**Background**
A start-up is opening automated garages in which drivers leave the car in an entry room and a machine parks it. It needs a battery-driven robot vehicle that carries cars on pallets, together with its pallet. The first garage opens soon and will teach us much, so the first robots must be in service early and be easy to alter and repair on site. We expect to need 40 robots a year, each with one pallet.

**Goals**
- Carry a 2,600 kg car, with up to 60 % of it on one axle. Typical wheelbase is 2.6 m and track 1.5 m.
- Travel at 1 m/s loaded, move in any direction, and turn on the spot in a 6.2 m aisle.
- Pick up or set down a pallet within 15 s.
- When empty, pass beneath a pallet that stands with a car on it.
- Drive loaded for 2 hours between charges, and dock to charge by itself.

**Constraints**
- The loaded pallet fits a bay of 6.0 x 2.5 m. Parked tyres stand at most 450 mm above the floor.
- Robot, pallet and car together weigh at most 5.5 t.
- The underground concrete floor is damp, falls by up to 2 %, and has joints and dips of 5 mm under a wheel. Ground clearance is at least 20 mm.
- The supply on board is 48 V, with 4.7 kW of motor power in all.
- People may walk in. The robot must see them all round and stop in time, to ISO 3691-4. Where its view has to be narrowed, it must stop on contact without pinning anyone.
- A robot that dies in an aisle under a car must be freed by hand, without power.
- Top covers bear a fitter's foot, 1 kN.

# The design

**What the load asks**

I first allow 1,900 kg for robot and pallet. The parts add up to about 2,140 kg (an estimate, still to be weighed), so I size for 2,600 + 2,140 = 4,740 kg. A module at the car's heavy end then puts about 13 kN on the floor: a quarter of the total is 11.6 kN, and the uneven car adds 1.3 kN.

**Design decisions**

1. **Height under the car.** The pallet stands with its deck at 400 mm. Its rails are 90 mm deep, which leaves 310 mm for the robot. The empty robot is 290 mm high over its hatch screws. Legs 2,000 mm apart inside let it pass at 1,790 mm over the bumpers, 105 mm clear on each side.

2. **Two lifting decks.** One central deck 300 mm wide would be simpler. But a 60:40 car tips with (1,560 - 1,040) kg x 9.81 x 1.3 m = 6.6 kN m, while the weight holds it with only 33 kN x 0.15 m = 5 kN m. Two decks 1,700 mm apart solve this. The heavier one carries about 21 kN.

3. **Screw jacks.** Hydraulic cylinders would need a pump and valves, and could creep down. Self-locking jacks hold without power, so their motors have no brakes: these would keep a hand from winding down the decks of a dead robot.
   - Each deck has two 25 kN jacks on one cross shaft, so it stays level.
   - One 750 W motor gives 2.39 N m x 8 x 0.95 x 6 x 2π / 6 mm x 0.24 = 27 kN, against 21 kN needed.
   - The 65 mm stroke closes a 22 mm gap, presses the springs by 8 mm and raises the legs by 35 mm.
   - Four 39.8 mm posts in bronze bushes take the side forces.
   - Rubber pads hold the pallet by friction. Full braking asks for 0.17.

4. **Four swivelling modules, two wheels each.** Fixed drive wheels with castors can't go sideways. A single steered wheel per corner would carry 13 kN, and the 200 x 75 tyre is rated at 1,000 kg. Two wheels carry 6.5 kN each. Run at different speeds, they also swivel the module, so it needs no steering motor. A slip ring lets it turn endlessly.

5. **A motor that passes the opposite wheel.** The 207 mm motor reaches across the module's centre line. With the pinion straight on the hub gear, its axis would lie 90 mm from the axle, and it would hit the opposite tyre of 100 mm radius. An idler moves it to 140 mm, which leaves 12 mm.
   - Each wheel gets 1.27 x 15 x 2 x 0.9 = 34 N m, so eight give 2.7 kN.
   - Rolling (taken as 2 %) and a 2 % slope need 1.9 kN.
   - At 1 m/s the motor runs at 2,865 of its 3,000 rpm.
   - The fixed stub axle bends at its 30 mm journal with 6.5 kN x 68 mm, about 170 MPa. It is 42CrMo4, tempered to 32 HRC.

6. **Keeping eight wheels down.** A rocker pin shares each module's load between its wheels. Four die springs of 269 N/mm carry the module and sink 10 mm under 10.8 kN. With the robot empty, a 5 mm dip under one wheel lowers the module's middle by 2.5 mm and takes about 0.7 kN from the 2.2 kN on its springs.

7. **Frame.** The main beams are S355 tube, 200 x 60 x 5. The lifts stand 0.45 m inward of the modules, so the beams see 12 kN x 0.45 m, about 50 MPa at the largest hole. Seats for jacks and lift motors are milled after welding, because the weld pulls them out of plane.

8. **Pallet.** The side rails are 70 x 90 x 4 tube, with 5 mm walls in the ramps, and climb over the deck between the axles. With the pallet on its legs, a rail that carried everything alone would see 7 kN m, about 230 MPa against a yield of 355. Ribs, stringers and the 4 mm deck help it. Cut corners bring the turning circle down from 5.74 to 5.58 m. The leg posts are open on top, so empty pallets stack.

9. **Seeing and touching people.** A laser scanner stands just outside each corner, so each sees 270 degrees. Two at opposite corners would do for the bare robot, but a carried leg, 66 mm thick in the scan plane and 380 mm away, would hide 10 degrees from the nearest. The second scanner on each nose hangs on the first by one lead. A foam bumper on each nose goes round both corners and leads the scanners by 77 mm. Narrow fields allow only 0.3 m/s, straight along.

**How the pieces are made**

At 40 a year, with changes expected, I want no moulds or stamping tools.
- Frame and pallet: sawn tube and laser-cut plate, welded and painted.
- Covers: 2 mm DC01 sheet, laser-cut, folded and powder-coated. Hatches: 4 mm aluminium. Screw holes in side covers and hatches are 6.6 mm for M5, to take up the welded frame's error.
- Turntables, guide housings and bushes: turned. Axle beams and gear cases: milled, with the gear centres bored in one set-up.
- Gears: 16MnCr5, hobbed and case-hardened. The flanks stay unground, and teeth cut 0.15 mm thin leave room for their distortion.
- Rubber pads and gaskets: cut from sheet.
- Plates, turntables, spring cups, lugs, beams, housings, wheel centres and cross shafts of the drive modules and lifts: painted before assembly, with fits and seats masked.

**What is bought**

Wheel motors with brakes and gearheads, lift motors with gearheads only, jacks, slewing rings, slip rings, springs, bearings, cast tyres, a 48 V 100 Ah battery, drives, safety controller, scanners, bumpers and cameras.

**Cables**

- Motor cables run through steel sleeves of their own in the cross members, apart from most signals. The charging leads, live only when docked, share the signals' sleeves.
- Each wheel motor has one hybrid cable, which plugs into a socket box on its module.
- The control boxes' entry frames pass finished leads, plug first.

**Order of assembly**

1. Weld the frame, relieve its stresses, mill the seats, cut the threads and paint.
2. Build each module on the bench. Raise it into its bay and hold it with four sleeves and M10 screws.
3. Lower in the coupled jacks, then the deck with its guides hanging on it. Run it right down, so that it places guides and jacks, and tighten them through holes in the deck.
4. Fit control boxes, battery, sensors and leads.
5. Fit lamps, covers, bumpers and hatches.
6. Weld and paint the pallet, and set it on the decks.

For service, the hatches open from above and a module comes out downward after four screws and three plugs.

**Check against the brief**

- Payload: met by calculation in the robot, with the lift at 21 of 27 kN and each wheel at 6.5 of 9.8 kN, but for the stub axles' fatigue at their 0.8 mm fillets, which has yet to be worked out. The pallet is to be tested on an uneven floor, where it may rock on two legs. Its stress there must be calculated before release: a rail alone could see twice the 230 MPa, over its yield, so ribs and deck must be shown to take enough of it, or the rails need thicker walls.
- Bay of 6,000 x 2,500 mm: met, 5,300 x 2,200 mm, and 5,560 mm long with a 130 mm sensing edge at each end.
- Tyre height: met, 400 of 450 mm.
- Aisle: met as drawn, 5.58 m. The pallet's sensing edges make it about 5.9 m, so turning in 6.2 m is then to be tested. Whether the full scanner fields fit between the aisle's sides has to be worked out before that.
- Total mass: met by estimate, 4.74 of 5.5 t.
- Speed and slope: met by calculation, 1 m/s at 2,865 of 3,000 rpm, and 1.9 of 2.7 kN on 2 %.
- Any direction: to be tested. Swivelling the heavy end at a standstill takes an estimated 46 N m a wheel, over the 34 rated but under half the 100 peak.
- Pick-up: met by calculation for the lift itself. At 3,000 rpm the jacks rise 6.25 mm/s, and 65 / 6.25 = 10.4 s of the 15. Lining up under the pallet is to be tested.
- Passing under a loaded pallet: to be tested. The car's sag takes an estimated 11 of the 20 mm over the hatch screws, and a dip takes more. With 5 mm gone there, as little as 4 mm is left for the pallet's welding errors, for which a tolerance must be set.
- Two hours' driving: to be tested. About 1.6 kW from 80 % of 4.8 kWh gives 2.4 h. Docking: to be tested.
- Floor dips: met by calculation for one wheel. Ground clearance of 20 mm: met on a level floor, 26 mm under the gear cases. With one wheel in a dip it is about 22 mm, less the tyres' squash and wear, so it isn't shown there. If these take more than the rest, the cases must be made shallower below the axle.
- Damp: to be tested. The control boxes have gaskets. Most steel in the drive modules and lifts is painted, except on its fits and seats, as blackening alone resists rust poorly. Places such as the slewing rings' outsides, the rocker pins' ends, the hubs between gear case and wheel, and the jacks' screw heads and shaft ends are still bare, and need a coating or grease against rust. The screws in the model are still only blackened, and are to be bought with a zinc flake coating instead.
- Motor power: met, 8 x 400 + 2 x 750 = 4,700 W at 48 V.
- Early service: not shown. No piece waits for a mould, but the suppliers' delivery times have to be asked.
- Stopping in time, to ISO 3691-4: to be tested. Peak braking of 8 kN stops the robot in 0.3 m, plus reaction, and the fields' lengths have to be set from both. Seeing people all round: to be tested. The carried legs cross the scan plane, but the two scanners on a nose look past each leg at 41 degrees to one another. By calculation both miss only what lies within 33 mm / sin 17.5° = 110 mm of the leg's middle. The test must also show that they don't dazzle each other.
- Stop on contact: missed. From 0.3 m/s I estimate 52 mm, or 70 mm on the brakes alone, within the 77 mm. Each bumper goes round both corners, as one that ended short of the second would leave 100 mm of the nose bare. But with a load, the pallet's ends overhang the bumpers by 695 mm and would reach a standing person first. Its legs, 0.2 m ahead of the bumpers, would reach someone lying down. Until all these places have a sensing edge, narrow-field moves need an area closed to people. The pallet's ends, cut corners and legs need edges like the bumpers, 130 mm deep and giving 80 mm, once the 70 mm is measured. How their signal reaches the robot, and how empty pallets still stack, has to be worked out. The flanks have no bumper, so sideways and turning moves always use full fields.
- Freeing by hand: to be tested. A key through the side winds each deck down, 1 mm a turn, from one side only. This needs no power, as the lift motors have no brakes; that the jacks hold a shaken load alone is to be tested. The wheels stay braked while the decks are wound, or the loaded robot may roll down a slope. A 1 t hand winch then skids the empty robot out by a nose eye rated 11.8 kN. On braked wheels, or on wheels that stand across, that takes at most about 1,340 kg x 9.81 x 0.6 = 8 kN. Key, winch and an M20 eye bolt for the nose are kept in each garage, and each aisle needs anchor points that hold the winch's 8 kN. An outside 24 V supply, plugged in at the side, releases the wheel brakes and makes the pull lighter, but isn't needed.
- Fitter's foot: to be tested. A hatch rib alone sees about 50 MPa; the sheet between the ribs and the 2 mm nose tops are not yet proven. Their stress is to be calculated too, and any that would yield needs a rib beneath.

The model that follows doesn't have the pallet's sensing edges yet, and I won't release it without them.

design.py (build123d, millimetres) builds the pieces and their assembly, and ends with product, the parts list, where each made piece names the folder of its shop programs. Its other words: bodies: what moves as one, the first standing still; joins: how the copies of a body hold; joints: a tree, each at 0 in the pose drawn; stops: copies that meet at the end of a range; couples: gears, screws, belts and cables; rolls: how it runs on the floor; springs: their two ends; cables: drawn only; order: each copy with the way it comes from, and how far; show: about six seconds of the product at work; along: threaded on before the wire is fixed; slings: cloth or cord fast to two bodies; carries: the load of its use; yearly: how many are made in a year; spec: the ratings, loads, sizes and flows of such a product; drives: what moves each axis; tools: tool points with their payload. Part 1 of 5:

FILE: design.py
"""Pallet-lifting parking AGV with its car pallet. X across, Y along, Z up; the decks are raised and the pallet's legs hang clear."""
import math
from itertools import accumulate

from build123d import *


# ---------------------------------------------------------------- standard sizes
PITCH = {3: 0.5, 4: 0.7, 5: 0.8, 6: 1, 8: 1.25, 10: 1.5, 12: 1.75, 20: 2.5}  # ISO metric coarse
CLEAR = {3: 3.4, 4: 4.5, 5: 5.5, 6: 6.6, 8: 9, 10: 11, 12: 13.5}
CORE = {3: 2.5, 4: 3.3, 5: 4.2, 6: 5, 8: 6.8, 10: 8.5, 12: 10.2, 20: 17.5}
CAP_HEAD = {3: (5.5, 2.5), 4: (7, 3), 5: (8.5, 4), 6: (10, 5), 8: (13, 6), 10: (16, 8), 12: (18, 10)}  # ISO 4762: head, key
SUNK = 2.24  # ISO 10642: head over thread diameter
LEAD_IN = 0.5
PRESS, GROUND_PRESS, RUN = 0.08, 0.06, 0.05  # on the shaft's diameter
DOWEL_OVER, TIGHT = 0.01, 0.03  # an m6 dowel over its size; a seat for a dowel or drawn cup under it

# ---------------------------------------------------------------- pallet
PALLET_L, PALLET_W, PALLET_CUT, PALLET_TOP = 5300, 2200, 220, 435
RAIL = (70, 90, 4, 6)  # tube: width, height, wall, corner radius
RAMP_TUBE = (70, 90, 5, 6)  # a thicker wall for the guide strip's screws
CROWN_Y, RAMP_Y, HUMP = 1020, 1500, 90
RAMP_ANGLE = math.degrees(math.atan2(HUMP, RAMP_Y - CROWN_Y))
RAMP_L = math.hypot(HUMP, RAMP_Y - CROWN_Y)
RAIL_X, RAIL_Z = (PALLET_W - RAIL[0]) / 2, PALLET_TOP - RAIL[1] / 2
RAIL_IN = PALLET_W / 2 - RAIL[0]
END_RAIL_Y = (PALLET_L - RAIL[0]) / 2
MITRE = 22.5
MITRE_BACK = RAIL[0] / 2 * math.tan(math.radians(MITRE))
TAIL_END, END_RAIL_X = PALLET_L / 2 - PALLET_CUT - MITRE_BACK, PALLET_W / 2 - PALLET_CUT - MITRE_BACK
LEG_Y, POST, POST_L, LEG_PLATE_T, LEG_CLEAR = 2120, (100, 100, 5, 8), 160, 10, 35
LEG_X = (PALLET_W - POST[0]) / 2
FOOT_TOP_D, FOOT_TIP_D, FOOT_SPIGOT = 86, 50, 40
FOOT_L = PALLET_TOP - POST_L - LEG_PLATE_T - LEG_CLEAR
PANEL_T, SEAM_X, CROSS_SEAM_Y, PANEL_GAP, PLUG_D, PLUG_PITCH, PLUG_EDGE = 4, 480, 1500, 1, 10, 150, 25
RIB, SEAM_TUBE, RIB_BEVEL, RIB_REACH = (40, 80, 3, 5), (80, 80, 3, 5), 55, 1090
STRINGER_X = 750  # under the tyres, and wider ones under the seams: a 2600 kg car sags the standing pallet 11 of the 22 over the empty robot
LIFT_BEAM, LIFT_PLATE = (80, 80, 5, 8), (1300, 240, 6)
WHEEL_STOP, WHEEL_STOP_L, WHEEL_STOP_AT, WHEEL_STOP_SCREWS = (40, 30, 3, 5), 500, (775, -1600), (-200, 200)
GUIDE_STRIP, GUIDE_SCREWS = (460, 56, 3), (-180, 180)

# ---------------------------------------------------------------- body
LENGTH, WIDTH, CORNER_R, SKIRT_Z, FRAME_TOP, COVER_T, SEAM = 3650, 1600, 60, 30, 275, 2, 2
BUTTON_Y, BUTTON_Z, BUTTON_HOLE = 235, 177, 22.3
GREEN_LAMP, BLUE_LAMP, LAMP_WINDOW = (1280, 187), (1030, 115), (120, 18)  # (y, z)
LENS, LAMP_BOARD, LAMP_SCREWS, LAMP_SPACER = (140, 36, 3), (160, 30, 1.6), (-72, 72), 8
MODULE_X, MODULE_Y, LIFT_Y, STROKE, ROCK = 475, 1300, 850, 65, 3
OVERRUN = 2  # from each end of the stroke to the hard stop
STRINGER_L = (LIFT_Y - LIFT_BEAM[0] / 2 - 1.5 * RIB[0]) / 2
RIB_PITCH = STRINGER_L + RIB[0]
RIB_YS = [LIFT_Y + (LIFT_BEAM[0] - RIB[0]) / 2 + k * RIB_PITCH for k in (1, 2, 3)]  # the last joins the legs

# ---------------------------------------------------------------- frame
BEAM, LIGHT, NOSE_TUBE = (60, 200, 5, 8), (60, 40, 3, 5), (60, 40, 5, 7.5)
BEAM_X, BEAM_Z = 745, FRAME_TOP - BEAM[1] / 2
BEAM_IN, BEAM_LOW = BEAM_X - BEAM[0] / 2, FRAME_TOP - BEAM[1]
MODULE_BAY, LIFT_BAY = 470, 310
CROSS_YS = (LIFT_Y - (LIFT_BAY + BEAM[0]) / 2, MODULE_Y - (MODULE_BAY + BEAM[0]) / 2, MODULE_Y + (MODULE_BAY + BEAM[0]) / 2)
BEAM_END = CROSS_YS[2] + BEAM[0] / 2
ROW = 12  # each row of cover screws lies this far from a tube's middle
COVER_SCREW_YS, HATCH_SCREW_XS, EAR_SCREW = (60, 540, 1020, 1500), (-550, 0, 550), 50
BUTTON_WAY, BUSHED_WAY, CRANK_WAY, LAMP_WAY_AT = 50, 16, 25, (450, 150)
SIGNAL_X, POWER_X, SLEEVE_Z, SLEEVE, SLEEVE_HOLE, SLEEVE_L = 150, 210, 112, (48.3, 2), 48.5, 72
SEAT_T, SEAT_OPENING, SEAT_SLOT = 12, 200, 70
JACK_SEAT_T, JACK_SEAT_FROM, JACK_Z, SPOT_FACE = 20, 300, 120, 2
MOTOR_SEAT, MOTOR_SEAT_T, MOTOR_SEAT_Z, MOTOR_SEAT_PAD = (-60, 108), 15, 105, (70, 280, 10)
BRACKET_Z = MOTOR_SEAT_Z + SPOT_FACE
BEARER_Y, BRACE_X, FLOOR, LIGHT_Z = 100, 80, (1420, 1250, 3), BEAM_LOW - LIGHT[1] / 2
CLINCH_HOLE = 8.75  # M6 self-clinching nut
BRACE_RUN = CROSS_YS[0] + BEAM[0] / 2 - BEARER_Y - LIGHT[0] / 2
NOSE_RAIL_L, NOSE_RAIL_Y, NOSE_ARM_X = 1460, LENGTH / 2 - COVER_T - LIGHT[0] / 2, 670
NOSE_ARM_FROM = CROSS_YS[2] - BEAM[0] / 2
SPACER_D, SPACER_YS, SPACER_Z, SPACER_L = 20, (400, 1400), 95, WIDTH / 2 - COVER_T - BEAM_X - BEAM[0] / 2
SHELF_T, CAMERA_SHELF_W, CAMERA_Z, CAMERA_HOLE, CAMERA_SCREWS, CAMERA_FOOT = 5, 120, 184, 50, [(0, -45), (0, 45)], 3
PALLET_CAMERA_Y, PALLET_CAMERA_H = 130, 84  # from the floor camera; up to its lens
SCANNER_OUT, SCANNER_TURN, SCANNER_BACK, SCANNER_SOCKETS = 5, 135, 62, (10, 22)  # its axis stands outside both skins, so that it sees along the side and the nose: 270 degrees
SCANNER_AT = (-WIDTH / 2 - SCANNER_OUT, LENGTH / 2 + SCANNER_OUT)  # the second one on each nose is its mirror image
SCANNER_LINK = (26, 110)  # the socket that joins the two: how far aside, and how far behind the axis its cable turns onto the nose rail
SCANNER_SHELF_T, SCANNER_D, SCANNER_TAIL, SCANNER_SCREWS = 8, 96, (190, 90), [(-SCANNER_BACK - 8, y) for y in (-28, 28)]
EYE_BLOCK, EYE_THREAD, EYE_SUNK, LIFT_EYE_X = (50, 50, 40), 20, 5, 650  # for DIN 580 M20 eye bolts, 1200 kg each: four to hoist it, one in each nose to tow it
LIFT_EYES, TOW_EYE_Z = [(s * LIFT_EYE_X, BEAM_END + EYE_BLOCK[1] / 2) for s in (-1, 1)], BEAM_LOW + EYE_BLOCK[1] / 2
SERVICE_AT, ISOLATOR_AT, ISOLATOR_SCREWS = (110, 200), (365, 210), [(y, z) for y in (-28, 28) for z in (-28, 28)]  # (y, z) on the +X side, where a hand reaches them under a pallet
SERVICE_WAYS = [(SERVICE_AT[0] + y, SERVICE_AT[1]) for y in (-25, 25)]
HATCH_BEARER, HATCH_BEARER_X = (MODULE_BAY, 30, 6), 50  # flat bars that carry each end hatch beside its camera window
RIB_REST = (30, 30, 4, 60)  # angle: legs, wall, length

# ---------------------------------------------------------------- covers
COVER_TOP = FRAME_TOP + COVER_T
COVER_HOLE, NOSE_FLOAT = 6.6, 3  # for M5 screws in threads that are cut after welding; the noses float 3 more each way
COVER_BEND_R, COVER_LIP_X, COVER_TOP_X = 2, 730, BEAM_X + SEAM / 2
COVER_END, NOSE_FROM, HATCH_X = CROSS_YS[2] - SEAM / 2, CROSS_YS[2] + SEAM / 2, BEAM_X - SEAM / 2
SCAN_NOTCH = (-725, 1750, 175)  # x, y and z of its edges
PORT, PORT_Z, PORT_SCREWS = (120, 50), 160, [(x, z) for x in (-75, 75) for z in (-20, 20)]
STUD_X, STUD_Z, STUD_L = 170, 215, 14  # antenna and buzzer on each nose
# The bumpers lead the scanners by 77 ahead and behind, and by 42 sideways. The flanks between them are bare.
BUMPER_DEEP, BUMPER_SIDE, BUMPER_BACK, BUMPER_RAIL_T = 130, 95, 120, 5  # from the nose, from the flank, and back along it
BUMPER_ZS, BUMPER_CUT_Z, BUMPER_EYE_GAP, BUMPER_SCREWS = (33, 103), 72, 100, (115, 375, 635)  # it is cut down under the scanners and the towing eye
HATCH_T, DECK_GAP = 4, 4  # the hatches bear a man's weight
HATCH_TOP = FRAME_TOP + HATCH_T
HATCH_RIB, HATCH_RIB_Y, HATCH_RIB_PLAY = (60, 40, 3, 4), 197, 5  # tube
GROMMET_HOLE, FINGER_HOLES = 45, [(x, y) for x in (-620, 620) for y in (-120, 120)]
WINDOW_HOLE, WINDOW = 48, (68, 3)  # over each pallet camera

# ---------------------------------------------------------------- drive module
# Pieces on a wheel's axis: Z runs outward from the module's middle, X toward the motor.
WHEEL_D, WHEEL_W, TRACK, RIM_D, BOND = 200, 75, 300, 160, 0.1
CROWN_R = 200  # a crowned tread scrubs less: 46 N m a wheel swivel the heavy end at a standstill
AXLE_Z, WHEEL_IN, WHEEL_OUT = WHEEL_D / 2, (TRACK - WHEEL_W) / 2, (TRACK + WHEEL_W) / 2
GEAR_M, HUB_TEETH, IDLER_TEETH, PINION_TEETH, BACKLASH, PLANETARY = 2.5, 48, 20, 24, 0.15, 15
IDLER_U = GEAR_M * (HUB_TEETH + IDLER_TEETH) / 2
MOTOR_U = IDLER_U + GEAR_M * (IDLER_TEETH + PINION_TEETH) / 2
TEETH_FROM, TEETH_TO, GEAR_FILLET = 79, 94, 0.8
AXLE_BEAM, AXLE_BEAM_END = 90, 66
STUB_D, STUB_FROM, STUB_COLLAR, STUB_END, JOURNAL, RELIEF = 40, 30, 46, 174, 30, (159, 162, 27.5)
JOURNAL_FILLET = 0.8  # ground with the journal; the cone's R1 corner clears it
TAPER_OD, TAPER_T, CONE_BACK, OUTER_CUP, LOCKNUT = 62, 17.25, 82, 146, (45, 8)  # 30206; nut M30x1.5
INNER_CUP = CONE_BACK + TAPER_T
HUB_D, HUB_BORE, HUB_END, HUB_PCD, HUB_SCREWS, HUB_THREAD = 90, 54, 176, 76, 6, 12
WHEEL_DISH, WHEEL_DISH_TO = 136, 136
CASE_FLOOR, CASE_TOP, GASKET_T, LID_T = 76, 96, 1, 10
LID_IN = CASE_TOP + 0.8 * GASKET_T  # the gasket is squeezed by a fifth
CASE_R, CASE_NOSE_R, LID_SCREW_R = 74, 53, 69
CASE_ROOMS = [(0, 128), (IDLER_U, 62), (MOTOR_U, 84)]  # (place, diameter)
CASE_SCREWS = [(u, v) for u in (-32, 32) for v in (-32, 32)]
LID_SCREWS = [(LID_SCREW_R * math.cos(math.radians(a)), LID_SCREW_R * math.sin(math.radians(a))) for a in (75, 145, 215, 285)] + [(MOTOR_U + 24, v) for v in (-41, 41)]
LID_THREAD, SEAL, LID_HOLE, LID_RELIEF = 11, (110, 8), 100, (36, 7)
IDLER_PIN, IDLER_PIN_L, IDLER_SEAT, NEEDLE, IDLER_BOSS, IDLER_PLAY = 16, 36, 8, (22, 16), 32, 0.3  # HK1616
IDLER_PIN_D, IDLER_PIN_HOLE, IDLER_BORE, NEEDLE_BORE = IDLER_PIN - 0.01, IDLER_PIN - 0.05, NEEDLE[0] - 0.02, IDLER_PIN + 0.02  # an h6 pin, and an N6 seat that closes the cup to F8
MOTOR_SQUARE, MOTOR_SPIGOT, MOTOR_PCD, MOTOR_SHAFT, MOTOR_L, HEAD_L, PLUG_AT = 60, 50, 70, 16, 207, 80, (-109, 163)  # 60 mm servo flange
MOTOR_SCREWS = [(MOTOR_U + MOTOR_PCD / 2 * math.cos(math.radians(a)), MOTOR_PCD / 2 * math.sin(math.radians(a))) for a in (45, 135, 225, 315)]
PINION_FROM, PINION_TO, PINION_BOSS, PINION_KEY, PINION_KEYWAY, END_WASHER = 70, 98.5, 32, (5, 25), 10.3, (20, 1.5)  # DIN 6885 key
MOTOR_SHAFT_END = PINION_TO - 0.5
PIN_D, BUSH_OD, BUSH_L, BUSH_FLANGE = 40, 48, 30, (56, 4)
LUG_T, LUG_W, LUG_WINDOW, LUG_SCREWS, LUG_THREAD, CABLE_Z = 25, 84, 30, (-28, 28), 25, PLUG_AT[1]
LUG_SLOT, LUG_PLAY, LUG_DOWEL, LUG_CHAMFER, AXLE_PLAY = 3, 0.12, (8, 20), 1, 0.4  # each lug stands in a slot of the turntable, on a dowel
LUG_IN = AXLE_BEAM / 2 + BUSH_FLANGE[1] + AXLE_PLAY / 2
LUG_OUT = LUG_IN + LUG_T
KEEPER, KEEPER_DEPTH, KEEPER_SCREWS, KEEPER_THREAD, PIN_OVER = (70, 24, 6), 5, (-22, 22), 12, 14
KEEPER_V = PIN_D / 2 - KEEPER_DEPTH + KEEPER[1] / 2
RING_ID, RING_OD, RING_H, RING_PITCH, RING_ROLLER, RING_IN_PCD, RING_OUT_PCD, RING_SCREWS, RING_SINK, RING_Z = 160, 295, 35, 227.5, 14, 184, 270, 12, (17.5, 10.8), 211
RING_TOP, RING_SEAT = RING_Z + RING_H, RING_OD + 0.2
TABLE_D, TABLE_T, TABLE_SPIGOT, TABLE_SINK = 208, 20, 4, (20, 12)
TABLE_Z, TABLE_TOP = RING_Z - TABLE_T, RING_Z + TABLE_SPIGOT
ROCK_STOPS, STOP_BOLT_HEAD, STOP_NUT = [(50, 28), (-50, -28)], (18, 7.5), 10.8  # ISO 4017 and ISO 4032, M12
TOP_PLATE, TOP_PLATE_T, TOP_PLATE_R, TOP_RECESS, TOP_RELIEF, TOP_OPENING = 420, 15, 40, 3, (242, 1), 112
TOP_PLATE_Z = RING_TOP - TOP_RECESS
TOP_PLATE_TOP, SEAT_Z = TOP_PLATE_Z + TOP_PLATE_T, FRAME_TOP - SEAT_T
# Each module stands on four die springs. They are drawn under the rated load, 10.8 kN a module; the empty robot rides 8 higher.
SPRING_HOLE, SPRING_ROD, SPRING_FREE, SPRING_FITTED, SPRING_RATE, DROOP, BUMP = 40, 20, 64, 54, 269, 9, 3  # ISO 10243, red
CUP_D, CUP_BORE, CUP_FLOOR, CUP_FLANGE, CUP_BUSH = 50, 42, 12, (60, 5), (23, 10)
SPRING_Z = SEAT_Z - SPRING_FITTED
MOUNT_AT, MOUNT_D, MOUNT_FLANGE, MOUNT_L = 170, SPRING_ROD - 0.18, (32, 4), SPRING_FITTED + CUP_FLOOR + DROOP  # its play, 0.15 once plated, lets the module pitch under full drive
MOUNT_FOOT = (19.2, 1)  # the face that bears on the seat: its diameter, and the length of its lead-in
PAD, PAD_R = (260, 60, SEAT_Z - TOP_PLATE_TOP - BUMP), 10
SLIP_D, SLIP_FROM, SLIP_HEAD_TOP, SLIP_FLANGE, SLIP_PCD, SLIP_FLATS, SLIP_OUTLET, SLIP_TETHER = 76, 153, 270, (104, 4), 92, (40, 52), (48, 56, 264.5), 75
SLIP_LEAD_Y = 28  # each motor's lead leaves the rotor downward, this far from its axis
# Circular connectors: thread, its length on the socket, the plug's diameter and length. M23 hybrid for the motors, 30 A; M12 for the encoders
MOTOR_PLUG, ENCODER_PLUG, PLUG_GAP = (23, 12, 26, 62), (12, 10, 15, 45), 2
SOCKET_BOX, SOCKET_BOX_X, SOCKET_BOX_FOOT, SOCKET_PITCH = (46, 140, 31), -268, 4, 45  # it hangs on the top plate's inner edge, with its sockets downward
SOCKET_BOX_Z, SOCKET_BOX_SCREWS = TOP_PLATE_Z - SOCKET_BOX_FOOT, [(15 - TOP_PLATE / 2, y) for y in (-SOCKET_PITCH, SOCKET_PITCH)]
SOCKETS = [(-SOCKET_PITCH, MOTOR_PLUG), (0, ENCODER_PLUG), (SOCKET_PITCH, MOTOR_PLUG)]  # (y, kind)

# ---------------------------------------------------------------- lift
DECK, DECK_R, DECK_PAD_T = (1300, 300, 12), 2, 6
DECK_RIB_H, DECK_RIB_T = 60, 8  # the ribs stand flush all round as a skirt, which never leaves the hatches' opening
DECK_Z = PALLET_TOP - RAIL[1] - DECK_PAD_T - DECK[2]  # underside, raised
DECK_SPOT, JACK_HEAD_D, JACK_ACCESS, GUIDE_ACCESS, GUIDE_FOOT_HOLE = 1, 98, 22, 16, 10
ACCESS_PLUG, ACCESS_PLUG_GRIP = (4, 2, 9), 1  # flange over the hole's diameter, its thickness, and the shank's length; the shank over the hole's diameter
DECK_SEAT = DECK_Z + DECK_SPOT
JACK_X, WORM_Y, WORM_Z, JACK_LEAD, JACK_WORM, JACK_SHAFT_END = 400, -45, 45, 6, 6, 95
JACK_NECK, JACK_HEAD_T, JACK_HEAD_NECK, CRANK_HEX = (80, 97), 16, (46, 34), (8, 12)  # (diameter, height); hexagon socket in the worm's ends: across, deep
BELLOWS, BELLOWS_FOLDS, BELLOWS_T = (58, 88), 5, 0.6  # inner and outer folds
JACK_FEET, JACK_HEAD_PCD, JACK_TUBE = [(x, y) for x in (-45, 45) for y in (-87, 87)], 75, 45
JACK_HEAD_SCREWS = [(JACK_HEAD_PCD / 2 * math.cos(math.radians(a)), JACK_HEAD_PCD / 2 * math.sin(math.radians(a))) for a in (0, 90, 180, 270)]
GUIDE_X, GUIDE_Y, GUIDE_OD, GUIDE_FLANGE, GUIDE_SPIGOT, GUIDE_FEET = 580, 95, 60, (96, 12), 16, [(x, y) for x in (-28, 28) for y in (-28, 28)]
GUIDE_TOP = DECK_Z - STROKE - OVERRUN - BUSH_FLANGE[1] - JACK_Z
POST_D, POST_HEAD, POST_FLATS, POST_THREAD = PIN_D - 0.2, (52, 8), 46, 24  # its play takes the deck's bending
GUIDE_POST_L = DECK_SEAT - JACK_Z + GUIDE_SPIGOT + BUSH_FLANGE[1] + OVERRUN
SHAFT_D, SHAFT_KEY, SHAFT_KEY_DEPTH, COUPLING = 20, (6, 28), 3.5, (50, 66, 16)  # DIN 6885 key
SHAFT_END, SHAFT_Z = JACK_X - JACK_SHAFT_END - COUPLING[2], JACK_Z + WORM_Z
GEARBOX_X, GEARBOX_W, GEARBOX_FEET, LIFT_MOTOR_Y, LIFT_MOTOR_L, LIFT_REDUCER = 68, 60, [(x, y) for x in (-15, 15) for y in (-110, 120)], 55, 165, 8
FOOT_T = 14  # of the jacks and the gearbox
SHAFT_KEYS = (-SHAFT_END + 18, GEARBOX_X, SHAFT_END - 18)
LIFT_SOCKET = (GEARBOX_X - GEARBOX_W / 2 - LIFT_MOTOR_L + 20, LIFT_MOTOR_Y, SHAFT_Z + 55)
CRANK_AT = (LIFT_Y + WORM_Y, SHAFT_Z)  # (y, z) on the +X side: a hexagon key on a long extension lowers each deck by hand, 1 a turn
SENSOR_Y, SENSOR_L, SWITCH_NUT, FLAG, BRACKET, BRACKET_X, SENSOR_GAP = -95, 50, 6, (40, 142, 6), (40, 100, 6), -36, 2
LIMIT_ZS = (DECK_Z - FLAG[1] - STROKE + OVERRUN, DECK_Z - FLAG[1] - OVERRUN)  # the flag's edge passes each just before the stroke ends

# ---------------------------------------------------------------- supply and controls
FLOOR_TOP = BEAM_LOW + FLOOR[2]
BATTERY, STRAP_X, STRAP, STRAP_FOOT, STRAP_BEND_R = (520, 230, 180), 180, (40, 3), 45, 3
BATTERY_STOP, BATTERY_PLAY, STRAP_PAD = (8, 200, 30), 0.5, (40, 220, 6)
STRAP_H = BATTERY[2] + 2 * STRAP_PAD[2] / 3  # the foam is squeezed by a third
STRAP_SCREW_Y = BATTERY[1] / 2 + STRAP[1] + 26
BOX, BOX_T, BOX_BEND_R, BOX_Y, BUFFER = (1200, 290, 155), 2, 2, 395, (25, 20)
BOX_PLATE, BOX_RIM, BOX_RIM_T, BOX_GASKET_T = (1180, 270, 8), 18, 4, 5
BOX_FEET = [(x, y) for x in (-570, 570) for y in (-20, 115)]
BOX_Z = FLOOR_TOP + BUFFER[1]
BOX_LID_SCREWS = [(x, s * (BOX[1] / 2 + 10)) for x in range(-575, 576, 230) for s in (-1, 1)] + [(s * (BOX[0] / 2 + 10), 0) for s in (-1, 1)]
# Cable entry frame for ten slit grommets, in two rows; the 112 x 46 cut-out of such frames. Its window passes every plug
ENTRY, ENTRY_CUT, ENTRY_SPIGOT, ENTRY_PITCH, ENTRY_GRID, ENTRY_WAY = (126, 60, 12), (112, 46), 6, 21, (5, 2), 16
ENTRY_WINDOW = [ENTRY_PITCH * n for n in ENTRY_GRID]
BACK_ENTRY, FRONT_ENTRY = (180, 148), (405, 215)  # (x, z); those in the ends are as high as the front ones
DRIVE, DRIVE_Y, WHEEL_DRIVE_X, LIFT_DRIVE_X, DRIVE_EARS = (150, 90, 60), 60, 262, -460, 85
GEAR_Y, GEAR_EARS = -75, 50
KNOB_D, ISOLATOR_FLANGE, ISOLATOR_DEEP, ISOLATOR_STUDS = 44, (70, 6), 80, 15
FUSE_X, CONTACTOR_XS, CHARGE_X, BUS_X, RADIO_X, CONVERTER_X, RESISTOR_X = 450, (360, 270), 150, 0, -110, -300, -470
CHARGE_FUSE_X, CONTROL_FUSE_X, OUTPUT_FUSES_X = 210, 80, -200
GEAR_XS = (FUSE_X, *CONTACTOR_XS, CHARGE_FUSE_X, CHARGE_X, CONTROL_FUSE_X, BUS_X, RADIO_X, OUTPUT_FUSES_X, CONVERTER_X, RESISTOR_X)
COMPUTER_X, SAFETY_X, GYRO_X = (FUSE_X + CONTACTOR_XS[0]) / 2, CHARGE_X, CONVERTER_X  # the far box has the same holes
BOARD, BOARD_Y, BOARD_SPACER, BOARD_SCREWS = (200, 110, 2), 66, 35, [(x, y) for x in (-88, 88) for y in (-49, 49)] + [(0, -10)]
DRIVE_SCREWS = [(x + e, DRIVE_Y) for x in (-WHEEL_DRIVE_X, WHEEL_DRIVE_X, LIFT_DRIVE_X) for e in (-DRIVE_EARS, DRIVE_EARS)]
GEAR_SCREWS = [(x, GEAR_Y + e) for x in GEAR_XS for e in (-GEAR_EARS, GEAR_EARS)]

UP = (Align.CENTER, Align.CENTER, Align.MIN)
DOWN = (Align.CENTER, Align.CENTER, Align.MAX)


# ================================================================ features
def circle_of(pcd, count, start=0.0):
    return [(pcd / 2 * math.cos(math.radians(start + 360 * k / count)), pcd / 2 * math.sin(math.radians(start + 360 * k / count))) for k in range(count)]


def face_at(origin, normal, x_dir=None):
    return Plane(origin, x_dir=x_dir, z_dir=normal)


def level(z):
    return Plane.XY.offset(z)


def underside(z):
    """Looks down; its X is the piece's, its Y the piece's -Y."""
    return face_at((0, 0, z), (0, 0, -1), (1, 0, 0))


def holes(face, points, d, depth):
    with Locations(*[face.location * Pos(*p) for p in points]):
        Cylinder(d / 2, depth, align=DOWN, mode=Mode.SUBTRACT)


def blind_taps(face, points, d, depth):
    """Thread to depth; the core hole goes three pitches further."""
    holes(face, points, d, depth)
    holes(face, points, CORE[d], depth + 3 * PITCH[d])


def countersinks(face, points, d, depth):
    holes(face, points, CLEAR[d], depth)
    with Locations(*[face.location * Pos(*p) for p in points]):
        Cone(CLEAR[d] / 2, SUNK * d / 2, (SUNK * d - CLEAR[d]) / 2, align=DOWN, mode=Mode.SUBTRACT)


def lead_in(face, d, points=((0, 0),), size=LEAD_IN):
    with Locations(*[face.location * Pos(*p) for p in points]):
        Cone(d / 2, d / 2 + size, size, align=DOWN, mode=Mode.SUBTRACT)


def rod(d, z0, z1, at=(0, 0), mode=Mode.ADD):
    with Locations((*at, z0)):
        Cylinder(d / 2, z1 - z0, align=UP, mode=mode)


def block(x0, x1, y0, y1, z0, z1, mode=Mode.ADD):
    with Locations(((x0 + x1) / 2, (y0 + y1) / 2, (z0 + z1) / 2)):
        Box(abs(x1 - x0), abs(y1 - y0), abs(z1 - z0), mode=mode)


def half_section(points):
    """A turned outline from (diameter, z) corners."""
    with BuildSketch(Plane.XZ) as sketch:
        with BuildLine():
            Polyline(*[(d / 2, z) for d, z in points], close=True)
        make_face()
    return sketch.sketch


def tube_section(section, plane):
    w, h, wall, r = section
    with BuildSketch(plane) as sketch:
        RectangleRounded(w, h, r)
        RectangleRounded(w - 2 * wall, h - 2 * wall, r - wall, mode=Mode.SUBTRACT)
    return sketch.sketch


def sawn_tube(section, length, start=(0, 0), end=(0, 0)):
    """Hollow section along X about the origin; start and end are (mitre, bevel)."""
    over = max(section[:2])
    extrude(tube_section(section, Plane.YZ), amount=length / 2 + over, both=True)
    for way, (mitre, bevel) in ((-1, start), (1, end)):
        normal = Vector(1, -math.tan(math.radians(mitre)), -math.tan(math.radians(bevel))) * way
        split(bisect_by=face_at((way * length / 2, 0, 0), normal), keep=Keep.BOTTOM)


def plate_outline(length, width, r=0.0, z=0.0):
    with BuildSketch(level(z)) as sketch:
        RectangleRounded(length, width, r) if r else Rectangle(length, width)
    return sketch.sketch


def gear_outline(teeth, z):
    """Involute spur teeth, 20 degrees, with a tooth on +X and rounded roots."""
    angle, pitch_r = math.radians(20), GEAR_M * teeth / 2
    base, tip, root, blend = pitch_r * math.cos(angle), pitch_r + GEAR_M, pitch_r - 1.25 * GEAR_M, 0.3 * GEAR_M
    involute = lambda r: math.tan(math.acos(min(base / r, 1))) - math.acos(min(base / r, 1))
    half = lambda r: (math.pi * GEAR_M / 2 - BACKLASH) / (2 * pitch_r) + involute(pitch_r) - involute(r)
    at = lambda r, a: (r * math.cos(a), r * math.sin(a))
    low = max(base, root + blend)
    radii, foot = (low, (low + pitch_r) / 2, pitch_r, (pitch_r + tip) / 2, tip), half(low) + 0.9 * blend / root
    with BuildSketch(level(z)) as sketch:
        with BuildLine():
            for k in range(teeth):
                a, step = 2 * math.pi * k / teeth, 2 * math.pi / teeth
                for side in (-1, 1):
                    Spline(*[at(r, a + side * half(r)) for r in radii])
                    ThreePointArc(at(low, a + side * half(low)), at(root + 0.4 * (low - root), a + side * (half(low) + 0.22 * blend / root)), at(root, a + side * foot))
                Line(at(tip, a - half(tip)), at(tip, a + half(tip)))
                Line(at(root, a + foot), at(root, a + step - foot))
        make_face()
    return sketch.sketch


# ================================================================ pallet
HALF_RAMP, END_STRINGER_L = RAMP_ANGLE / 2, PALLET_L / 2 - RAIL[0] - RIB_YS[2] - RIB[0] / 2
TUBES = {  # section, length on the centre line, (mitre, bevel) at each end
    "crown rail": (RAIL, 2 * CROWN_Y, (0, -HALF_RAMP), (0, HALF_RAMP)),
    "ramp rail": (RAMP_TUBE, RAMP_L, (0, -HALF_RAMP), (0, -HALF_RAMP)),
    "side rail": (RAIL, LEG_Y - POST[0] / 2 - RAMP_Y, (0, HALF_RAMP), (0, 0)),
    "tail rail": (RAIL, TAIL_END - LEG_Y - POST[0] / 2, (0, 0), (-MITRE, 0)),
    "corner rail": (RAIL, (RAIL_X - END_RAIL_X) * math.sqrt(2), (MITRE, 0), (-MITRE, 0)),
    "end rail": (RAIL, 2 * END_RAIL_X, (MITRE, 0), (-MITRE, 0)),
    "leg post": (POST, POST_L),
    "pallet rib": (RIB, 2 * RAIL_IN),
    "leg rib": (RIB, PALLET_W - 2 * POST[0]),
    "stringer": (RIB, STRINGER_L),
    "end stringer": (RIB, END_STRINGER_L),
    "seam stringer": (SEAM_TUBE, STRINGER_L),
    "end seam stringer": (SEAM_TUBE, END_STRINGER_L),
    "middle rib": (RIB, 2 * RIB_REACH - RIB[1] * math.tan(math.radians(RIB_BEVEL)), (0, -RIB_BEVEL), (0, RIB_BEVEL)),
    "lifting beam": (LIFT_BEAM, 2 * RIB_REACH - LIFT_BEAM[1] * math.tan(math.radians(RIB_BEVEL)), (0, -RIB_BEVEL), (0, RIB_BEVEL)),
    "wheel stop": (WHEEL_STOP, WHEEL_STOP_L),
    "main beam": (BEAM, 2 * BEAM_END),
    "cross member": (BEAM, 2 * BEAM_IN),
    "bearer": (LIGHT, 2 * BEAM_X),
    "brace": (LIGHT, BRACE_RUN * math.sqrt(2), (-45, 0), (-45, 0)),
    "nose arm": (LIGHT, NOSE_RAIL_Y - LIGHT[0] / 2 - NOSE_ARM_FROM),
    "nose rail": (NOSE_TUBE, NOSE_RAIL_L),
    "hatch rib": (HATCH_RIB, 2 * (BEAM_IN - HATCH_RIB_PLAY)),
}


def plain_tube(name):
    with BuildPart() as tube:
        sawn_tube(*TUBES[name])
    return tube.part


def make_crown_rail():
    return plain_tube("crown rail")


def make_ramp_rail():
    with BuildPart() as rail:
        sawn_tube(*TUBES["ramp rail"])
        holes(level(RAIL[1] / 2), [(x, 0) for x in GUIDE_SCREWS], 5, RAMP_TUBE[2])
    return rail.part


def make_side_rail():
    return plain_tube("side rail")


def make_tail_rail():
    return plain_tube("tail rail")


def make_corner_rail():
    return plain_tube("corner rail")


def make_end_rail():
    return plain_tube("end rail")


def make_leg_post():
    """Open on top: the foot of the next pallet nests in it."""
    return plain_tube("leg post")


def make_leg_plate():
    with BuildPart() as plate:
        extrude(plate_outline(POST[0], POST[1], POST[3]), amount=LEG_PLATE_T)
        holes(level(LEG_PLATE_T), [(0, 0)], FOOT_SPIGOT, LEG_PLATE_T)
    return plate.part


FOOT_OUTLINE = [(FOOT_TIP_D - 8, 0), (FOOT_TIP_D, 4), (FOOT_TOP_D, FOOT_L - 10), (FOOT_TOP_D, FOOT_L), (FOOT_SPIGOT - 0.4, FOOT_L), (FOOT_SPIGOT - 0.4, FOOT_L + 7), (FOOT_SPIGOT - 2.4, FOOT_L + 8)]


def make_leg_foot():
    with BuildPart() as foot:
        revolve(half_section([(0, 0), *FOOT_OUTLINE, (0, FOOT_OUTLINE[-1][1])]), axis=Axis.Z)
    return foot.part


def make_pallet_rib():
    return plain_tube("pallet rib")


def make_leg_rib():
    return plain_tube("leg rib")


def make_stringer():
    return plain_tube("stringer")


def make_end_stringer():
    return plain_tube("end stringer")


def make_seam_stringer():
    return plain_tube("seam stringer")


def make_end_seam_stringer():
    return plain_tube("end seam stringer")


def make_middle_rib():
    return plain_tube("middle rib")


def make_lifting_beam():
    return plain_tube("lifting beam")


def make_lifting_plate():
    with BuildPart() as plate:
        extrude(plate_outline(*LIFT_PLATE[:2], 20), amount=LIFT_PLATE[2])
    return plate.part


FLARE = RAIL[3] - math.sqrt(RAIL[3] ** 2 - (RAIL[3] - PANEL_T) ** 2)  # the panels reach up to the rails' rounded edges
PANEL_END = PALLET_L / 2 - RAIL[0] + FLARE
PANEL_SIDE, PANEL_FROM, PANEL_TO = SEAM_X + PANEL_GAP / 2, CROSS_SEAM_Y + PANEL_GAP / 2, CROSS_SEAM_Y - PANEL_GAP / 2
PLUG_YS = [(k + 0.5) * PLUG_PITCH for k in range(-17, 17)]  # a row of plug welds on each side of the lengthwise seams; the cross seams are butt-welded
MIDDLE_PLUG_YS, END_PLUG_YS = [y for y in PLUG_YS if abs(y) < CROSS_SEAM_Y], [y for y in PLUG_YS if y > CROSS_SEAM_Y]
STOP_BOLTS = [(WHEEL_STOP_AT[0] + x, WHEEL_STOP_AT[1]) for x in WHEEL_STOP_SCREWS]


def centre_panel(y0, y1, plug_ys):
    with BuildPart() as panel:
        block(PANEL_GAP - PANEL_SIDE, PANEL_SIDE - PANEL_GAP, y0, y1, 0, PANEL_T)
        holes(level(PANEL_T), [(s * (SEAM_X - PLUG_EDGE), y) for s in (-1, 1) for y in plug_ys], PLUG_D, PANEL_T)
    return panel.part


def make_middle_panel():
    return centre_panel(-PANEL_TO, PANEL_TO, MIDDLE_PLUG_YS)


def make_end_panel():
    return centre_panel(PANEL_FROM, PANEL_END, END_PLUG_YS)


def make_side_panel():
    tab = CROWN_Y - 20
    edge = [(RIB_REACH, tab), (RAIL_IN, tab), (RAIL_IN, PANEL_TO), (PANEL_SIDE, PANEL_TO)]
    with BuildPart() as panel:
        with BuildSketch():
            Polygon(*edge, *[(x, -y) for x, y in edge[::-1]], align=None)
        extrude(amount=PANEL_T)
        holes(level(PANEL_T), [(SEAM_X + PLUG_EDGE, y) for y in MIDDLE_PLUG_YS], PLUG_D, PANEL_T)
    return panel.part


def corner_panel(way, bolts=()):
    """For the +X side, toward +Y (way 1) or -Y (way -1)."""
    post_x, side, back = PALLET_W / 2 - POST[0], RAIL_IN + FLARE, MITRE_BACK - FLARE * math.tan(math.radians(MITRE))
    edge = [(PANEL_SIDE, PANEL_FROM), (RAIL_IN, PANEL_FROM), (RAIL_IN, RAMP_Y + 10), (side, RAMP_Y + 30), (side, LEG_Y - POST[0] / 2), (post_x, LEG_Y - POST[0] / 2), (post_x, LEG_Y + POST[0] / 2), (side, LEG_Y + POST[0] / 2),
            (side, TAIL_END - back), (END_RAIL_X - back, PANEL_END), (PANEL_SIDE, PANEL_END)]
    with BuildPart() as panel:
        with BuildSketch():
            Polygon(*[(x, way * y) for x, y in edge[::way]], align=None)
        extrude(amount=PANEL_T)
        holes(level(PANEL_T), [(SEAM_X + PLUG_EDGE, way * y) for y in END_PLUG_YS], PLUG_D, PANEL_T)
        if bolts:
            holes(level(PANEL_T), bolts, CLEAR[8], PANEL_T)
    return panel.part


def make_corner_panel():
    return corner_panel(1)


def make_stop_panel():
    return corner_panel(-1, STOP_BOLTS)


WHEEL_STOP_ACCESS = 16


def make_wheel_stop():
    with BuildPart() as stop:
        sawn_tube(*TUBES["wheel stop"])
        holes(level(WHEEL_STOP[1] / 2), [(x, 0) for x in WHEEL_STOP_SCREWS], CLEAR[8], WHEEL_STOP[1])
        holes(level(WHEEL_STOP[1] / 2), [(x, 0) for x in WHEEL_STOP_SCREWS], WHEEL_STOP_ACCESS, WHEEL_STOP[2])
    return stop.part


def make_ramp_guide():
    with BuildPart() as strip:
        extrude(plate_outline(*GUIDE_STRIP[:2], 5), amount=GUIDE_STRIP[2])
        holes(level(GUIDE_STRIP[2]), [(x, 0) for x in GUIDE_SCREWS], CLEAR[5], GUIDE_STRIP[2])
    return strip.part


# ================================================================ frame
# Holes in a tube, (x, height over its middle) on the sides and (x, y) on top. The main beam's -Y side looks outward.
# All threads for covers, hatches, bumpers and eyes are cut in the welded frame, from one datum.
LAMPS = [(GREEN_LAMP[0], GREEN_LAMP[1]), (-GREEN_LAMP[0], GREEN_LAMP[1]), (-BLUE_LAMP[0], BLUE_LAMP[1])]
BEAM_TOP_TAPS = [(s * y, -ROW) for s in (-1, 1) for y in COVER_SCREW_YS] + [(s * (LIFT_Y + e), ROW) for s in (-1, 1) for e in (-EAR_SCREW, EAR_SCREW)]
BEAM_LAMP_TAPS = [(y + e, z - BEAM_Z) for y, z in LAMPS for e in LAMP_SCREWS]
BEAM_ISOLATOR_TAPS = [(ISOLATOR_AT[0] + y, ISOLATOR_AT[1] + z - BEAM_Z) for y, z in ISOLATOR_SCREWS]
BEAM_BUTTON_WAYS = [(y, z - BEAM_Z) for y, z in ((-BUTTON_Y, BUTTON_Z), (BUTTON_Y, BUTTON_Z), ISOLATOR_AT)]
BEAM_CABLE_WAYS = [(y, z - BEAM_Z) for y, z in ((-LAMP_WAY_AT[0], LAMP_WAY_AT[1]), LAMP_WAY_AT, *SERVICE_WAYS)]
BEAM_CRANK_WAYS = [(s * CRANK_AT[0], CRANK_AT[1] - BEAM_Z) for s in (-1, 1)]
CROSS_TAPS = [(x, y) for x in HATCH_SCREW_XS for y in (-ROW, ROW)]
CROSS_WAYS = [(s * x, SLEEVE_Z - BEAM_Z) for s in (-1, 1) for x in (SIGNAL_X, POWER_X)]
NOSE_RAIL_TAPS = [(s * x, 0) for s in (-1, 1) for x in BUMPER_SCREWS]
NOSE_RAIL_WAYS = [(-SIGNAL_X, 0)]  # the rail lies turned half round


def make_main_beam():
    outside = Plane.XZ.offset(BEAM[0] / 2)
    with BuildPart() as beam:
        sawn_tube(*TUBES["main beam"])
        holes(level(BEAM[1] / 2), BEAM_TOP_TAPS, 5, BEAM[2])
        holes(outside, BEAM_LAMP_TAPS, 4, BEAM[2])
        holes(outside, BEAM_ISOLATOR_TAPS, 5, BEAM[2])
        holes(outside, BEAM_BUTTON_WAYS, BUTTON_WAY, BEAM[0])
        holes(outside, BEAM_CABLE_WAYS, BUSHED_WAY, BEAM[0])
        holes(outside, BEAM_CRANK_WAYS, CRANK_WAY, BEAM[0])
    return beam.part


def make_cross_member():
    with BuildPart() as member:
        sawn_tube(*TUBES["cross member"])
        holes(level(BEAM[1] / 2), CROSS_TAPS, 5, BEAM[2])
        holes(Plane.XZ.offset(BEAM[0] / 2), CROSS_WAYS, SLEEVE_HOLE, BEAM[0])
    return member.part


def make_cable_sleeve():
    with BuildPart() as sleeve:
        Cylinder(SLEEVE[0] / 2, SLEEVE_L)
        Cylinder(SLEEVE[0] / 2 - SLEEVE[1], SLEEVE_L, mode=Mode.SUBTRACT)
    return sleeve.part


MOUNTS = [(x, y) for x in (-MOUNT_AT, MOUNT_AT) for y in (-MOUNT_AT, MOUNT_AT)]


def make_module_seat():
    reach = BEAM_IN - MODULE_X
    with BuildPart() as seat:
        with BuildSketch():
            Rectangle(2 * reach, MODULE_BAY)
            Circle(SEAT_OPENING / 2, mode=Mode.SUBTRACT)
            Rectangle(reach, SEAT_SLOT, align=(Align.MAX, Align.CENTER), mode=Mode.SUBTRACT)  # cable way
        extrude(amount=SEAT_T)
        holes(level(SEAT_T), MOUNTS, 10, SEAT_T)
    return seat.part


JACK_SEAT_GUIDES = [(GUIDE_X - JACK_X, s * GUIDE_Y) for s in (-1, 1)]
JACK_SEAT_TAPS = [(gx + x, gy + y) for gx, gy in JACK_SEAT_GUIDES for x, y in GUIDE_FEET]
JACK_SEAT_PADS = [((0, 0), 250)] + [(at, GUIDE_FLANGE[0] + 4) for at in JACK_SEAT_GUIDES]  # (place, diameter)
JACK_SEAT_RESTS = [(x, y) for x in (-85, 280) for y in (-135, 135)]  # screws hold each seat on its rest in the frame's milling fixture


def make_jack_seat():
    """The pads and tapped holes of all jack and motor seats are cut in one clamping of the welded frame."""
    top = level(JACK_SEAT_T)
    with BuildPart() as seat:
        block(JACK_SEAT_FROM - JACK_X, BEAM_IN - JACK_X, -LIFT_BAY / 2, LIFT_BAY / 2, 0, JACK_SEAT_T)
        for at, d in JACK_SEAT_PADS:
            holes(top, [at], d, SPOT_FACE)
        holes(top, [(0, 0)], JACK_TUBE + 3, JACK_SEAT_T)
        holes(top, JACK_SEAT_GUIDES, GUIDE_OD + 3, JACK_SEAT_T)
        holes(top, JACK_FEET, 12, JACK_SEAT_T)
        holes(top, JACK_SEAT_TAPS, 8, JACK_SEAT_T)
        holes(top, JACK_SEAT_RESTS, CLEAR[6], JACK_SEAT_T)
    return seat.part


MOTOR_SEAT_TAPS = [(GEARBOX_X + x, y) for x, y in GEARBOX_FEET]
MOTOR_SEAT_PAD_AT = (GEARBOX_X, sum(y for _, y in GEARBOX_FEET) / len(GEARBOX_FEET))
MOTOR_SEAT_RESTS = [(0, -135), (0, 135)]


def make_motor_seat():
    with BuildPart() as seat:
        block(*MOTOR_SEAT, -LIFT_BAY / 2, LIFT_BAY / 2, 0, MOTOR_SEAT_T)
        with BuildSketch(level(MOTOR_SEAT_T)):
            with Locations(MOTOR_SEAT_PAD_AT):
                RectangleRounded(*MOTOR_SEAT_PAD)
        extrude(amount=-SPOT_FACE, mode=Mode.SUBTRACT)
        holes(level(MOTOR_SEAT_T), MOTOR_SEAT_TAPS, 8, MOTOR_SEAT_T)
        holes(level(MOTOR_SEAT_T), MOTOR_SEAT_RESTS, CLEAR[6], MOTOR_SEAT_T)
    return seat.part


BRACKET_TAPS = [(0, z - BRACKET_Z - BRACKET[1] / 2) for z in LIMIT_ZS]


def make_switch_bracket():
    with BuildPart() as bracket:
        extrude(plate_outline(*BRACKET[:2]), amount=BRACKET[2])
        holes(level(BRACKET[2]), BRACKET_TAPS, 12, BRACKET[2])  # M12x1
    return bracket.part


def make_bearer():
    return plain_tube("bearer")


def make_brace():
    return plain_tube("brace")


def make_nose_arm():
    return plain_tube("nose arm")


def make_nose_rail():
    outside = Plane.XZ.offset(LIGHT[0] / 2)
    with BuildPart() as rail:
        sawn_tube(*TUBES["nose rail"])
        holes(outside, NOSE_RAIL_TAPS, 5, NOSE_TUBE[2])
        holes(outside, NOSE_RAIL_WAYS, BUSHED_WAY, LIGHT[0])
    return rail.part


FLOOR_BUFFER_NUTS = [(x, s * (BOX_Y + y)) for s in (-1, 1) for x, y in BOX_FEET]
FLOOR_STRAP_NUTS = [(x, y) for x in (-STRAP_X, STRAP_X) for y in (-STRAP_SCREW_Y, STRAP_SCREW_Y)]


def make_floor_plate():
    with BuildPart() as floor:
        extrude(plate_outline(*FLOOR[:2], 20), amount=FLOOR[2])
        holes(level(FLOOR[2]), FLOOR_BUFFER_NUTS + FLOOR_STRAP_NUTS, CLINCH_HOLE, FLOOR[2])
    return floor.part


CAMERA_SHELF_TAPS = [(x, at + y) for at in (0, PALLET_CAMERA_Y) for x, y in CAMERA_SCREWS]


def make_camera_shelf():
    with BuildPart() as shelf:
        extrude(plate_outline(CAMERA_SHELF_W, MODULE_BAY), amount=SHELF_T)
        holes(level(SHELF_T), [(0, 0)], CAMERA_HOLE, SHELF_T)
        holes(level(SHELF_T), CAMERA_SHELF_TAPS, 5, SHELF_T)
    return shelf.part


def make_scanner_shelf():
    """X points out of the corner; the disc lies within the scanner's outline."""
    with BuildPart() as shelf:
        with BuildSketch():
            Circle(SCANNER_D / 2)
            RectangleRounded(*SCANNER_TAIL, 15, align=(Align.MAX, Align.CENTER))
        extrude(amount=SCANNER_SHELF_T)
        holes(level(SCANNER_SHELF_T), SCANNER_SCREWS, 5, SCANNER_SHELF_T)
    return shelf.part


def make_eye_block():
    with BuildPart() as eye:
        Box(*EYE_BLOCK, align=DOWN)
        holes(level(0), [(0, 0)], EYE_THREAD, EYE_BLOCK[2])
    return eye.part


def make_hatch_bearer():
    with BuildPart() as bearer:
        Box(HATCH_BEARER[0], HATCH_BEARER[2], HATCH_BEARER[1])
    return bearer.part


def make_rib_rest():
    """Along X, with its corner on the axis: one leg is welded to the main beam, and a hatch rib lies on the other."""
    wide, high, wall, length = RIB_REST
    with BuildPart() as rest:
        with BuildSketch(Plane.YZ):
            Polygon((0, 0), (wide, 0), (wide, wall), (wall, wall), (wall, high), (0, high), align=None)
        extrude(amount=length / 2, both=True)
    return rest.part


SPACER_THREAD = 12

def make_cover_spacer():
    with BuildPart() as spacer:
        rod(SPACER_D, 0, SPACER_L)
        blind_taps(underside(0), [(0, 0)], 5, SPACER_THREAD)
    return spacer.part


# ================================================================ covers
def folded_section(corners, thickness, radius, plane):
    """Sheet through the given outside corners, all folded the same way."""
    with BuildSketch(plane) as sketch:
        with BuildLine():
            FilletPolyline(*corners, radius=radius + thickness)
            offset(amount=thickness, side=Side.LEFT)
        make_face()
    return sketch.sketch


SIDE_HOLES = [(BUTTON_Y, BUTTON_Z, BUTTON_HOLE)] + [(y, SPACER_Z, COVER_HOLE) for y in SPACER_YS]  # (y, z, diameter)
CRANK_HOLES = [(*CRANK_AT, GROMMET_HOLE)]
SERVICE_HOLES = [(*ISOLATOR_AT, KNOB_D + 4)] + [(SERVICE_AT[0] + y, SERVICE_AT[1] + z, CLEAR[6]) for y, z in PORT_SCREWS]


def side_cover(way, lamps, service=False, crank=False):
    """For the +X side, from the middle toward +Y (way 1) or -Y (way -1)."""
    x, outside = WIDTH / 2, face_at((WIDTH / 2, 0, 0), (1, 0, 0), (0, 1, 0))
    with BuildPart() as cover:
        section = folded_section([(COVER_LIP_X, SKIRT_Z), (x, SKIRT_Z), (x, COVER_TOP), (COVER_TOP_X, COVER_TOP)], COVER_T, COVER_BEND_R, Plane.XZ.offset(-way * SEAM / 2))
        extrude(section, amount=COVER_END - SEAM / 2, dir=(0, way, 0))
        holes(level(COVER_TOP), [(BEAM_X + ROW, way * y) for y in COVER_SCREW_YS], COVER_HOLE, COVER_T)
        for y, z, d in SIDE_HOLES + SERVICE_HOLES * service + CRANK_HOLES * crank:
            holes(outside, [(way * y, z)], d, COVER_T)
        with BuildSketch(outside):
            with Locations(*[(way * y, z) for y, z in lamps]):
                SlotOverall(*LAMP_WINDOW)
            if service:
                with Locations(SERVICE_AT):
                    Rectangle(*PORT)
        extrude(amount=-COVER_T, mode=Mode.SUBTRACT)
    return cover.part


def make_side_cover():
    return side_cover(1, [GREEN_LAMP])


def make_service_side_cover():
    return side_cover(1, [GREEN_LAMP], service=True, crank=True)


def make_lamp_side_cover():
    return side_cover(-1, [GREEN_LAMP, BLUE_LAMP])


def make_crank_side_cover():
    return side_cover(-1, [GREEN_LAMP, BLUE_LAMP], crank=True)


BUMPER_HOLES = [(x, LIGHT_Z, COVER_HOLE + 2 * NOSE_FLOAT) for x, _ in NOSE_RAIL_TAPS] + [(SIGNAL_X, LIGHT_Z, BUSHED_WAY + 2 * NOSE_FLOAT)]  # the bumper's rail covers them, and clamps the wall
NOSE_HOLES = BUMPER_HOLES + [(s * STUD_X, STUD_Z, 12.5) for s in (-1, 1)] + [(0, TOW_EYE_Z, GROMMET_HOLE)]
CHARGING_HOLES = [(x, PORT_Z + z, CLEAR[6]) for x, z in PORT_SCREWS]


def nose_wall(charging):
    x, y = WIDTH / 2, LENGTH / 2
    inside = Plane.XZ.offset(COVER_T - y)
    with BuildPart() as wall:
        extrude(folded_section([(x, NOSE_FROM), (x, y), (-x, y), (-x, NOSE_FROM)], COVER_T, CORNER_R - COVER_T, level(SKIRT_Z)), amount=FRAME_TOP - SKIRT_Z, dir=(0, 0, 1))
        for s in (-1, 1):
            block(-s * x, s * SCAN_NOTCH[0], SCAN_NOTCH[1], y, SKIRT_Z, SCAN_NOTCH[2], mode=Mode.SUBTRACT)  # a scanner stands out here
        if charging:
            block(-PORT[0] / 2, PORT[0] / 2, y - COVER_T, y, PORT_Z - PORT[1] / 2, PORT_Z + PORT[1] / 2, mode=Mode.SUBTRACT)
        for hole_x, hole_z, d in NOSE_HOLES + CHARGING_HOLES * charging:
            holes(inside, [(hole_x, hole_z)], d, COVER_T)
    return wall.part


def make_nose_wall():
    return nose_wall(charging=False)


def make_charging_nose_wall():
    return nose_wall(charging=True)


NOSE_SCREWS = [(x, CROSS_YS[2] + ROW) for x in HATCH_SCREW_XS]
END_HATCH_SCREWS = [(x, y) for x in HATCH_SCREW_XS for y in (CROSS_YS[1] + ROW, CROSS_YS[2] - ROW)] + [(s * (BEAM_X - ROW), LIFT_Y + EAR_SCREW) for s in (-1, 1)]
MIDDLE_HATCH_SCREWS = [(x, s * (CROSS_YS[0] - ROW)) for x in HATCH_SCREW_XS for s in (-1, 1)] + [(s * (BEAM_X - ROW), e * (LIFT_Y - EAR_SCREW)) for s in (-1, 1) for e in (-1, 1)]


def make_nose_top():
    with BuildPart() as top:
        block(-WIDTH / 2, WIDTH / 2, NOSE_FROM, LENGTH / 2, 0, COVER_T)
        fillet(top.edges().filter_by(Axis.Z).group_by(Axis.Y)[-1], CORNER_R)
        with BuildSketch():
            with Locations(*NOSE_SCREWS):
                SlotCenterToCenter(2 * NOSE_FLOAT, COVER_HOLE, rotation=90)
        extrude(amount=COVER_T, mode=Mode.SUBTRACT)
        holes(level(COVER_T), LIFT_EYES, GROMMET_HOLE, COVER_T)
    return top.part


def hatch(y0, y1, screws, openings, d):
    with BuildPart() as sheet:
        with BuildSketch():
            with Locations((0, (y0 + y1) / 2)):
                RectangleRounded(2 * HATCH_X, y1 - y0, 2)
            with Locations((0, -LIFT_Y), (0, LIFT_Y)):
                RectangleRounded(DECK[0] + 2 * DECK_GAP, DECK[1] + 2 * DECK_GAP, DECK_R + DECK_GAP, mode=Mode.SUBTRACT)
        extrude(amount=HATCH_T)
        holes(level(HATCH_T), screws, COVER_HOLE, HATCH_T)
        holes(level(HATCH_T), openings, d, HATCH_T)
    return sheet.part


def make_middle_hatch():
    return hatch(SEAM / 2 - LIFT_Y, LIFT_Y - SEAM / 2, MIDDLE_HATCH_SCREWS, FINGER_HOLES, GROMMET_HOLE)


def make_end_hatch():
    return hatch(LIFT_Y + SEAM / 2, COVER_END, END_HATCH_SCREWS, [(0, MODULE_Y + PALLET_CAMERA_Y)], WINDOW_HOLE)


def make_camera_window():
    with BuildPart() as window:
        rod(WINDOW[0], 0, WINDOW[1])
    return window.part


def make_hatch_rib():
    return plain_tube("hatch rib")


def make_lens():
    with BuildPart() as lens:
        extrude(plate_outline(*LENS[:2], 4), amount=LENS[2])
    return lens.part


def make_lamp_board():
    with BuildPart() as board:
        extrude(plate_outline(*LAMP_BOARD[:2]), amount=LAMP_BOARD[2])
        holes(level(LAMP_BOARD[2]), [(x, 0) for x in LAMP_SCREWS], 4.3, LAMP_BOARD[2])
    return board.part


# ================================================================ drive module
TOOLING_HOLES = circle_of(2 * MOUNT_AT, 4)  # they hold it on the mill's table


def make_top_plate():
    """Its underside lies on z = 0."""
    top = level(TOP_PLATE_T)
    with BuildPart() as plate:
        extrude(plate_outline(TOP_PLATE, TOP_PLATE, TOP_PLATE_R), amount=TOP_PLATE_T)
        holes(top, [(0, 0)], TOP_OPENING, TOP_PLATE_T)
        holes(underside(0), [(0, 0)], RING_SEAT, TOP_RECESS)
        holes(underside(0), [(0, 0)], TOP_RELIEF[0], TOP_RECESS + TOP_RELIEF[1])
        lead_in(underside(0), RING_SEAT)
        holes(top, circle_of(RING_OUT_PCD, RING_SCREWS), 10, TOP_PLATE_T)
        holes(top, MOUNTS, CUP_D, TOP_PLATE_T)
        holes(top, MOUNTS, CUP_FLANGE[0] + 1, CUP_FLANGE[1])
        lead_in(level(TOP_PLATE_T - CUP_FLANGE[1]), CUP_D, MOUNTS)
        holes(top, TOOLING_HOLES, CLEAR[6], TOP_PLATE_T)
        holes(top, [(SLIP_TETHER, 0)], 4, TOP_PLATE_T)
        holes(top, SOCKET_BOX_SCREWS, 5, TOP_PLATE_T)
    return plate.part


CUP_TOP = TOP_PLATE_TOP - SPRING_Z
CUP_NECK, CUP_GRIP = CUP_TOP - CUP_FLANGE[1], CUP_TOP - TOP_PLATE_T
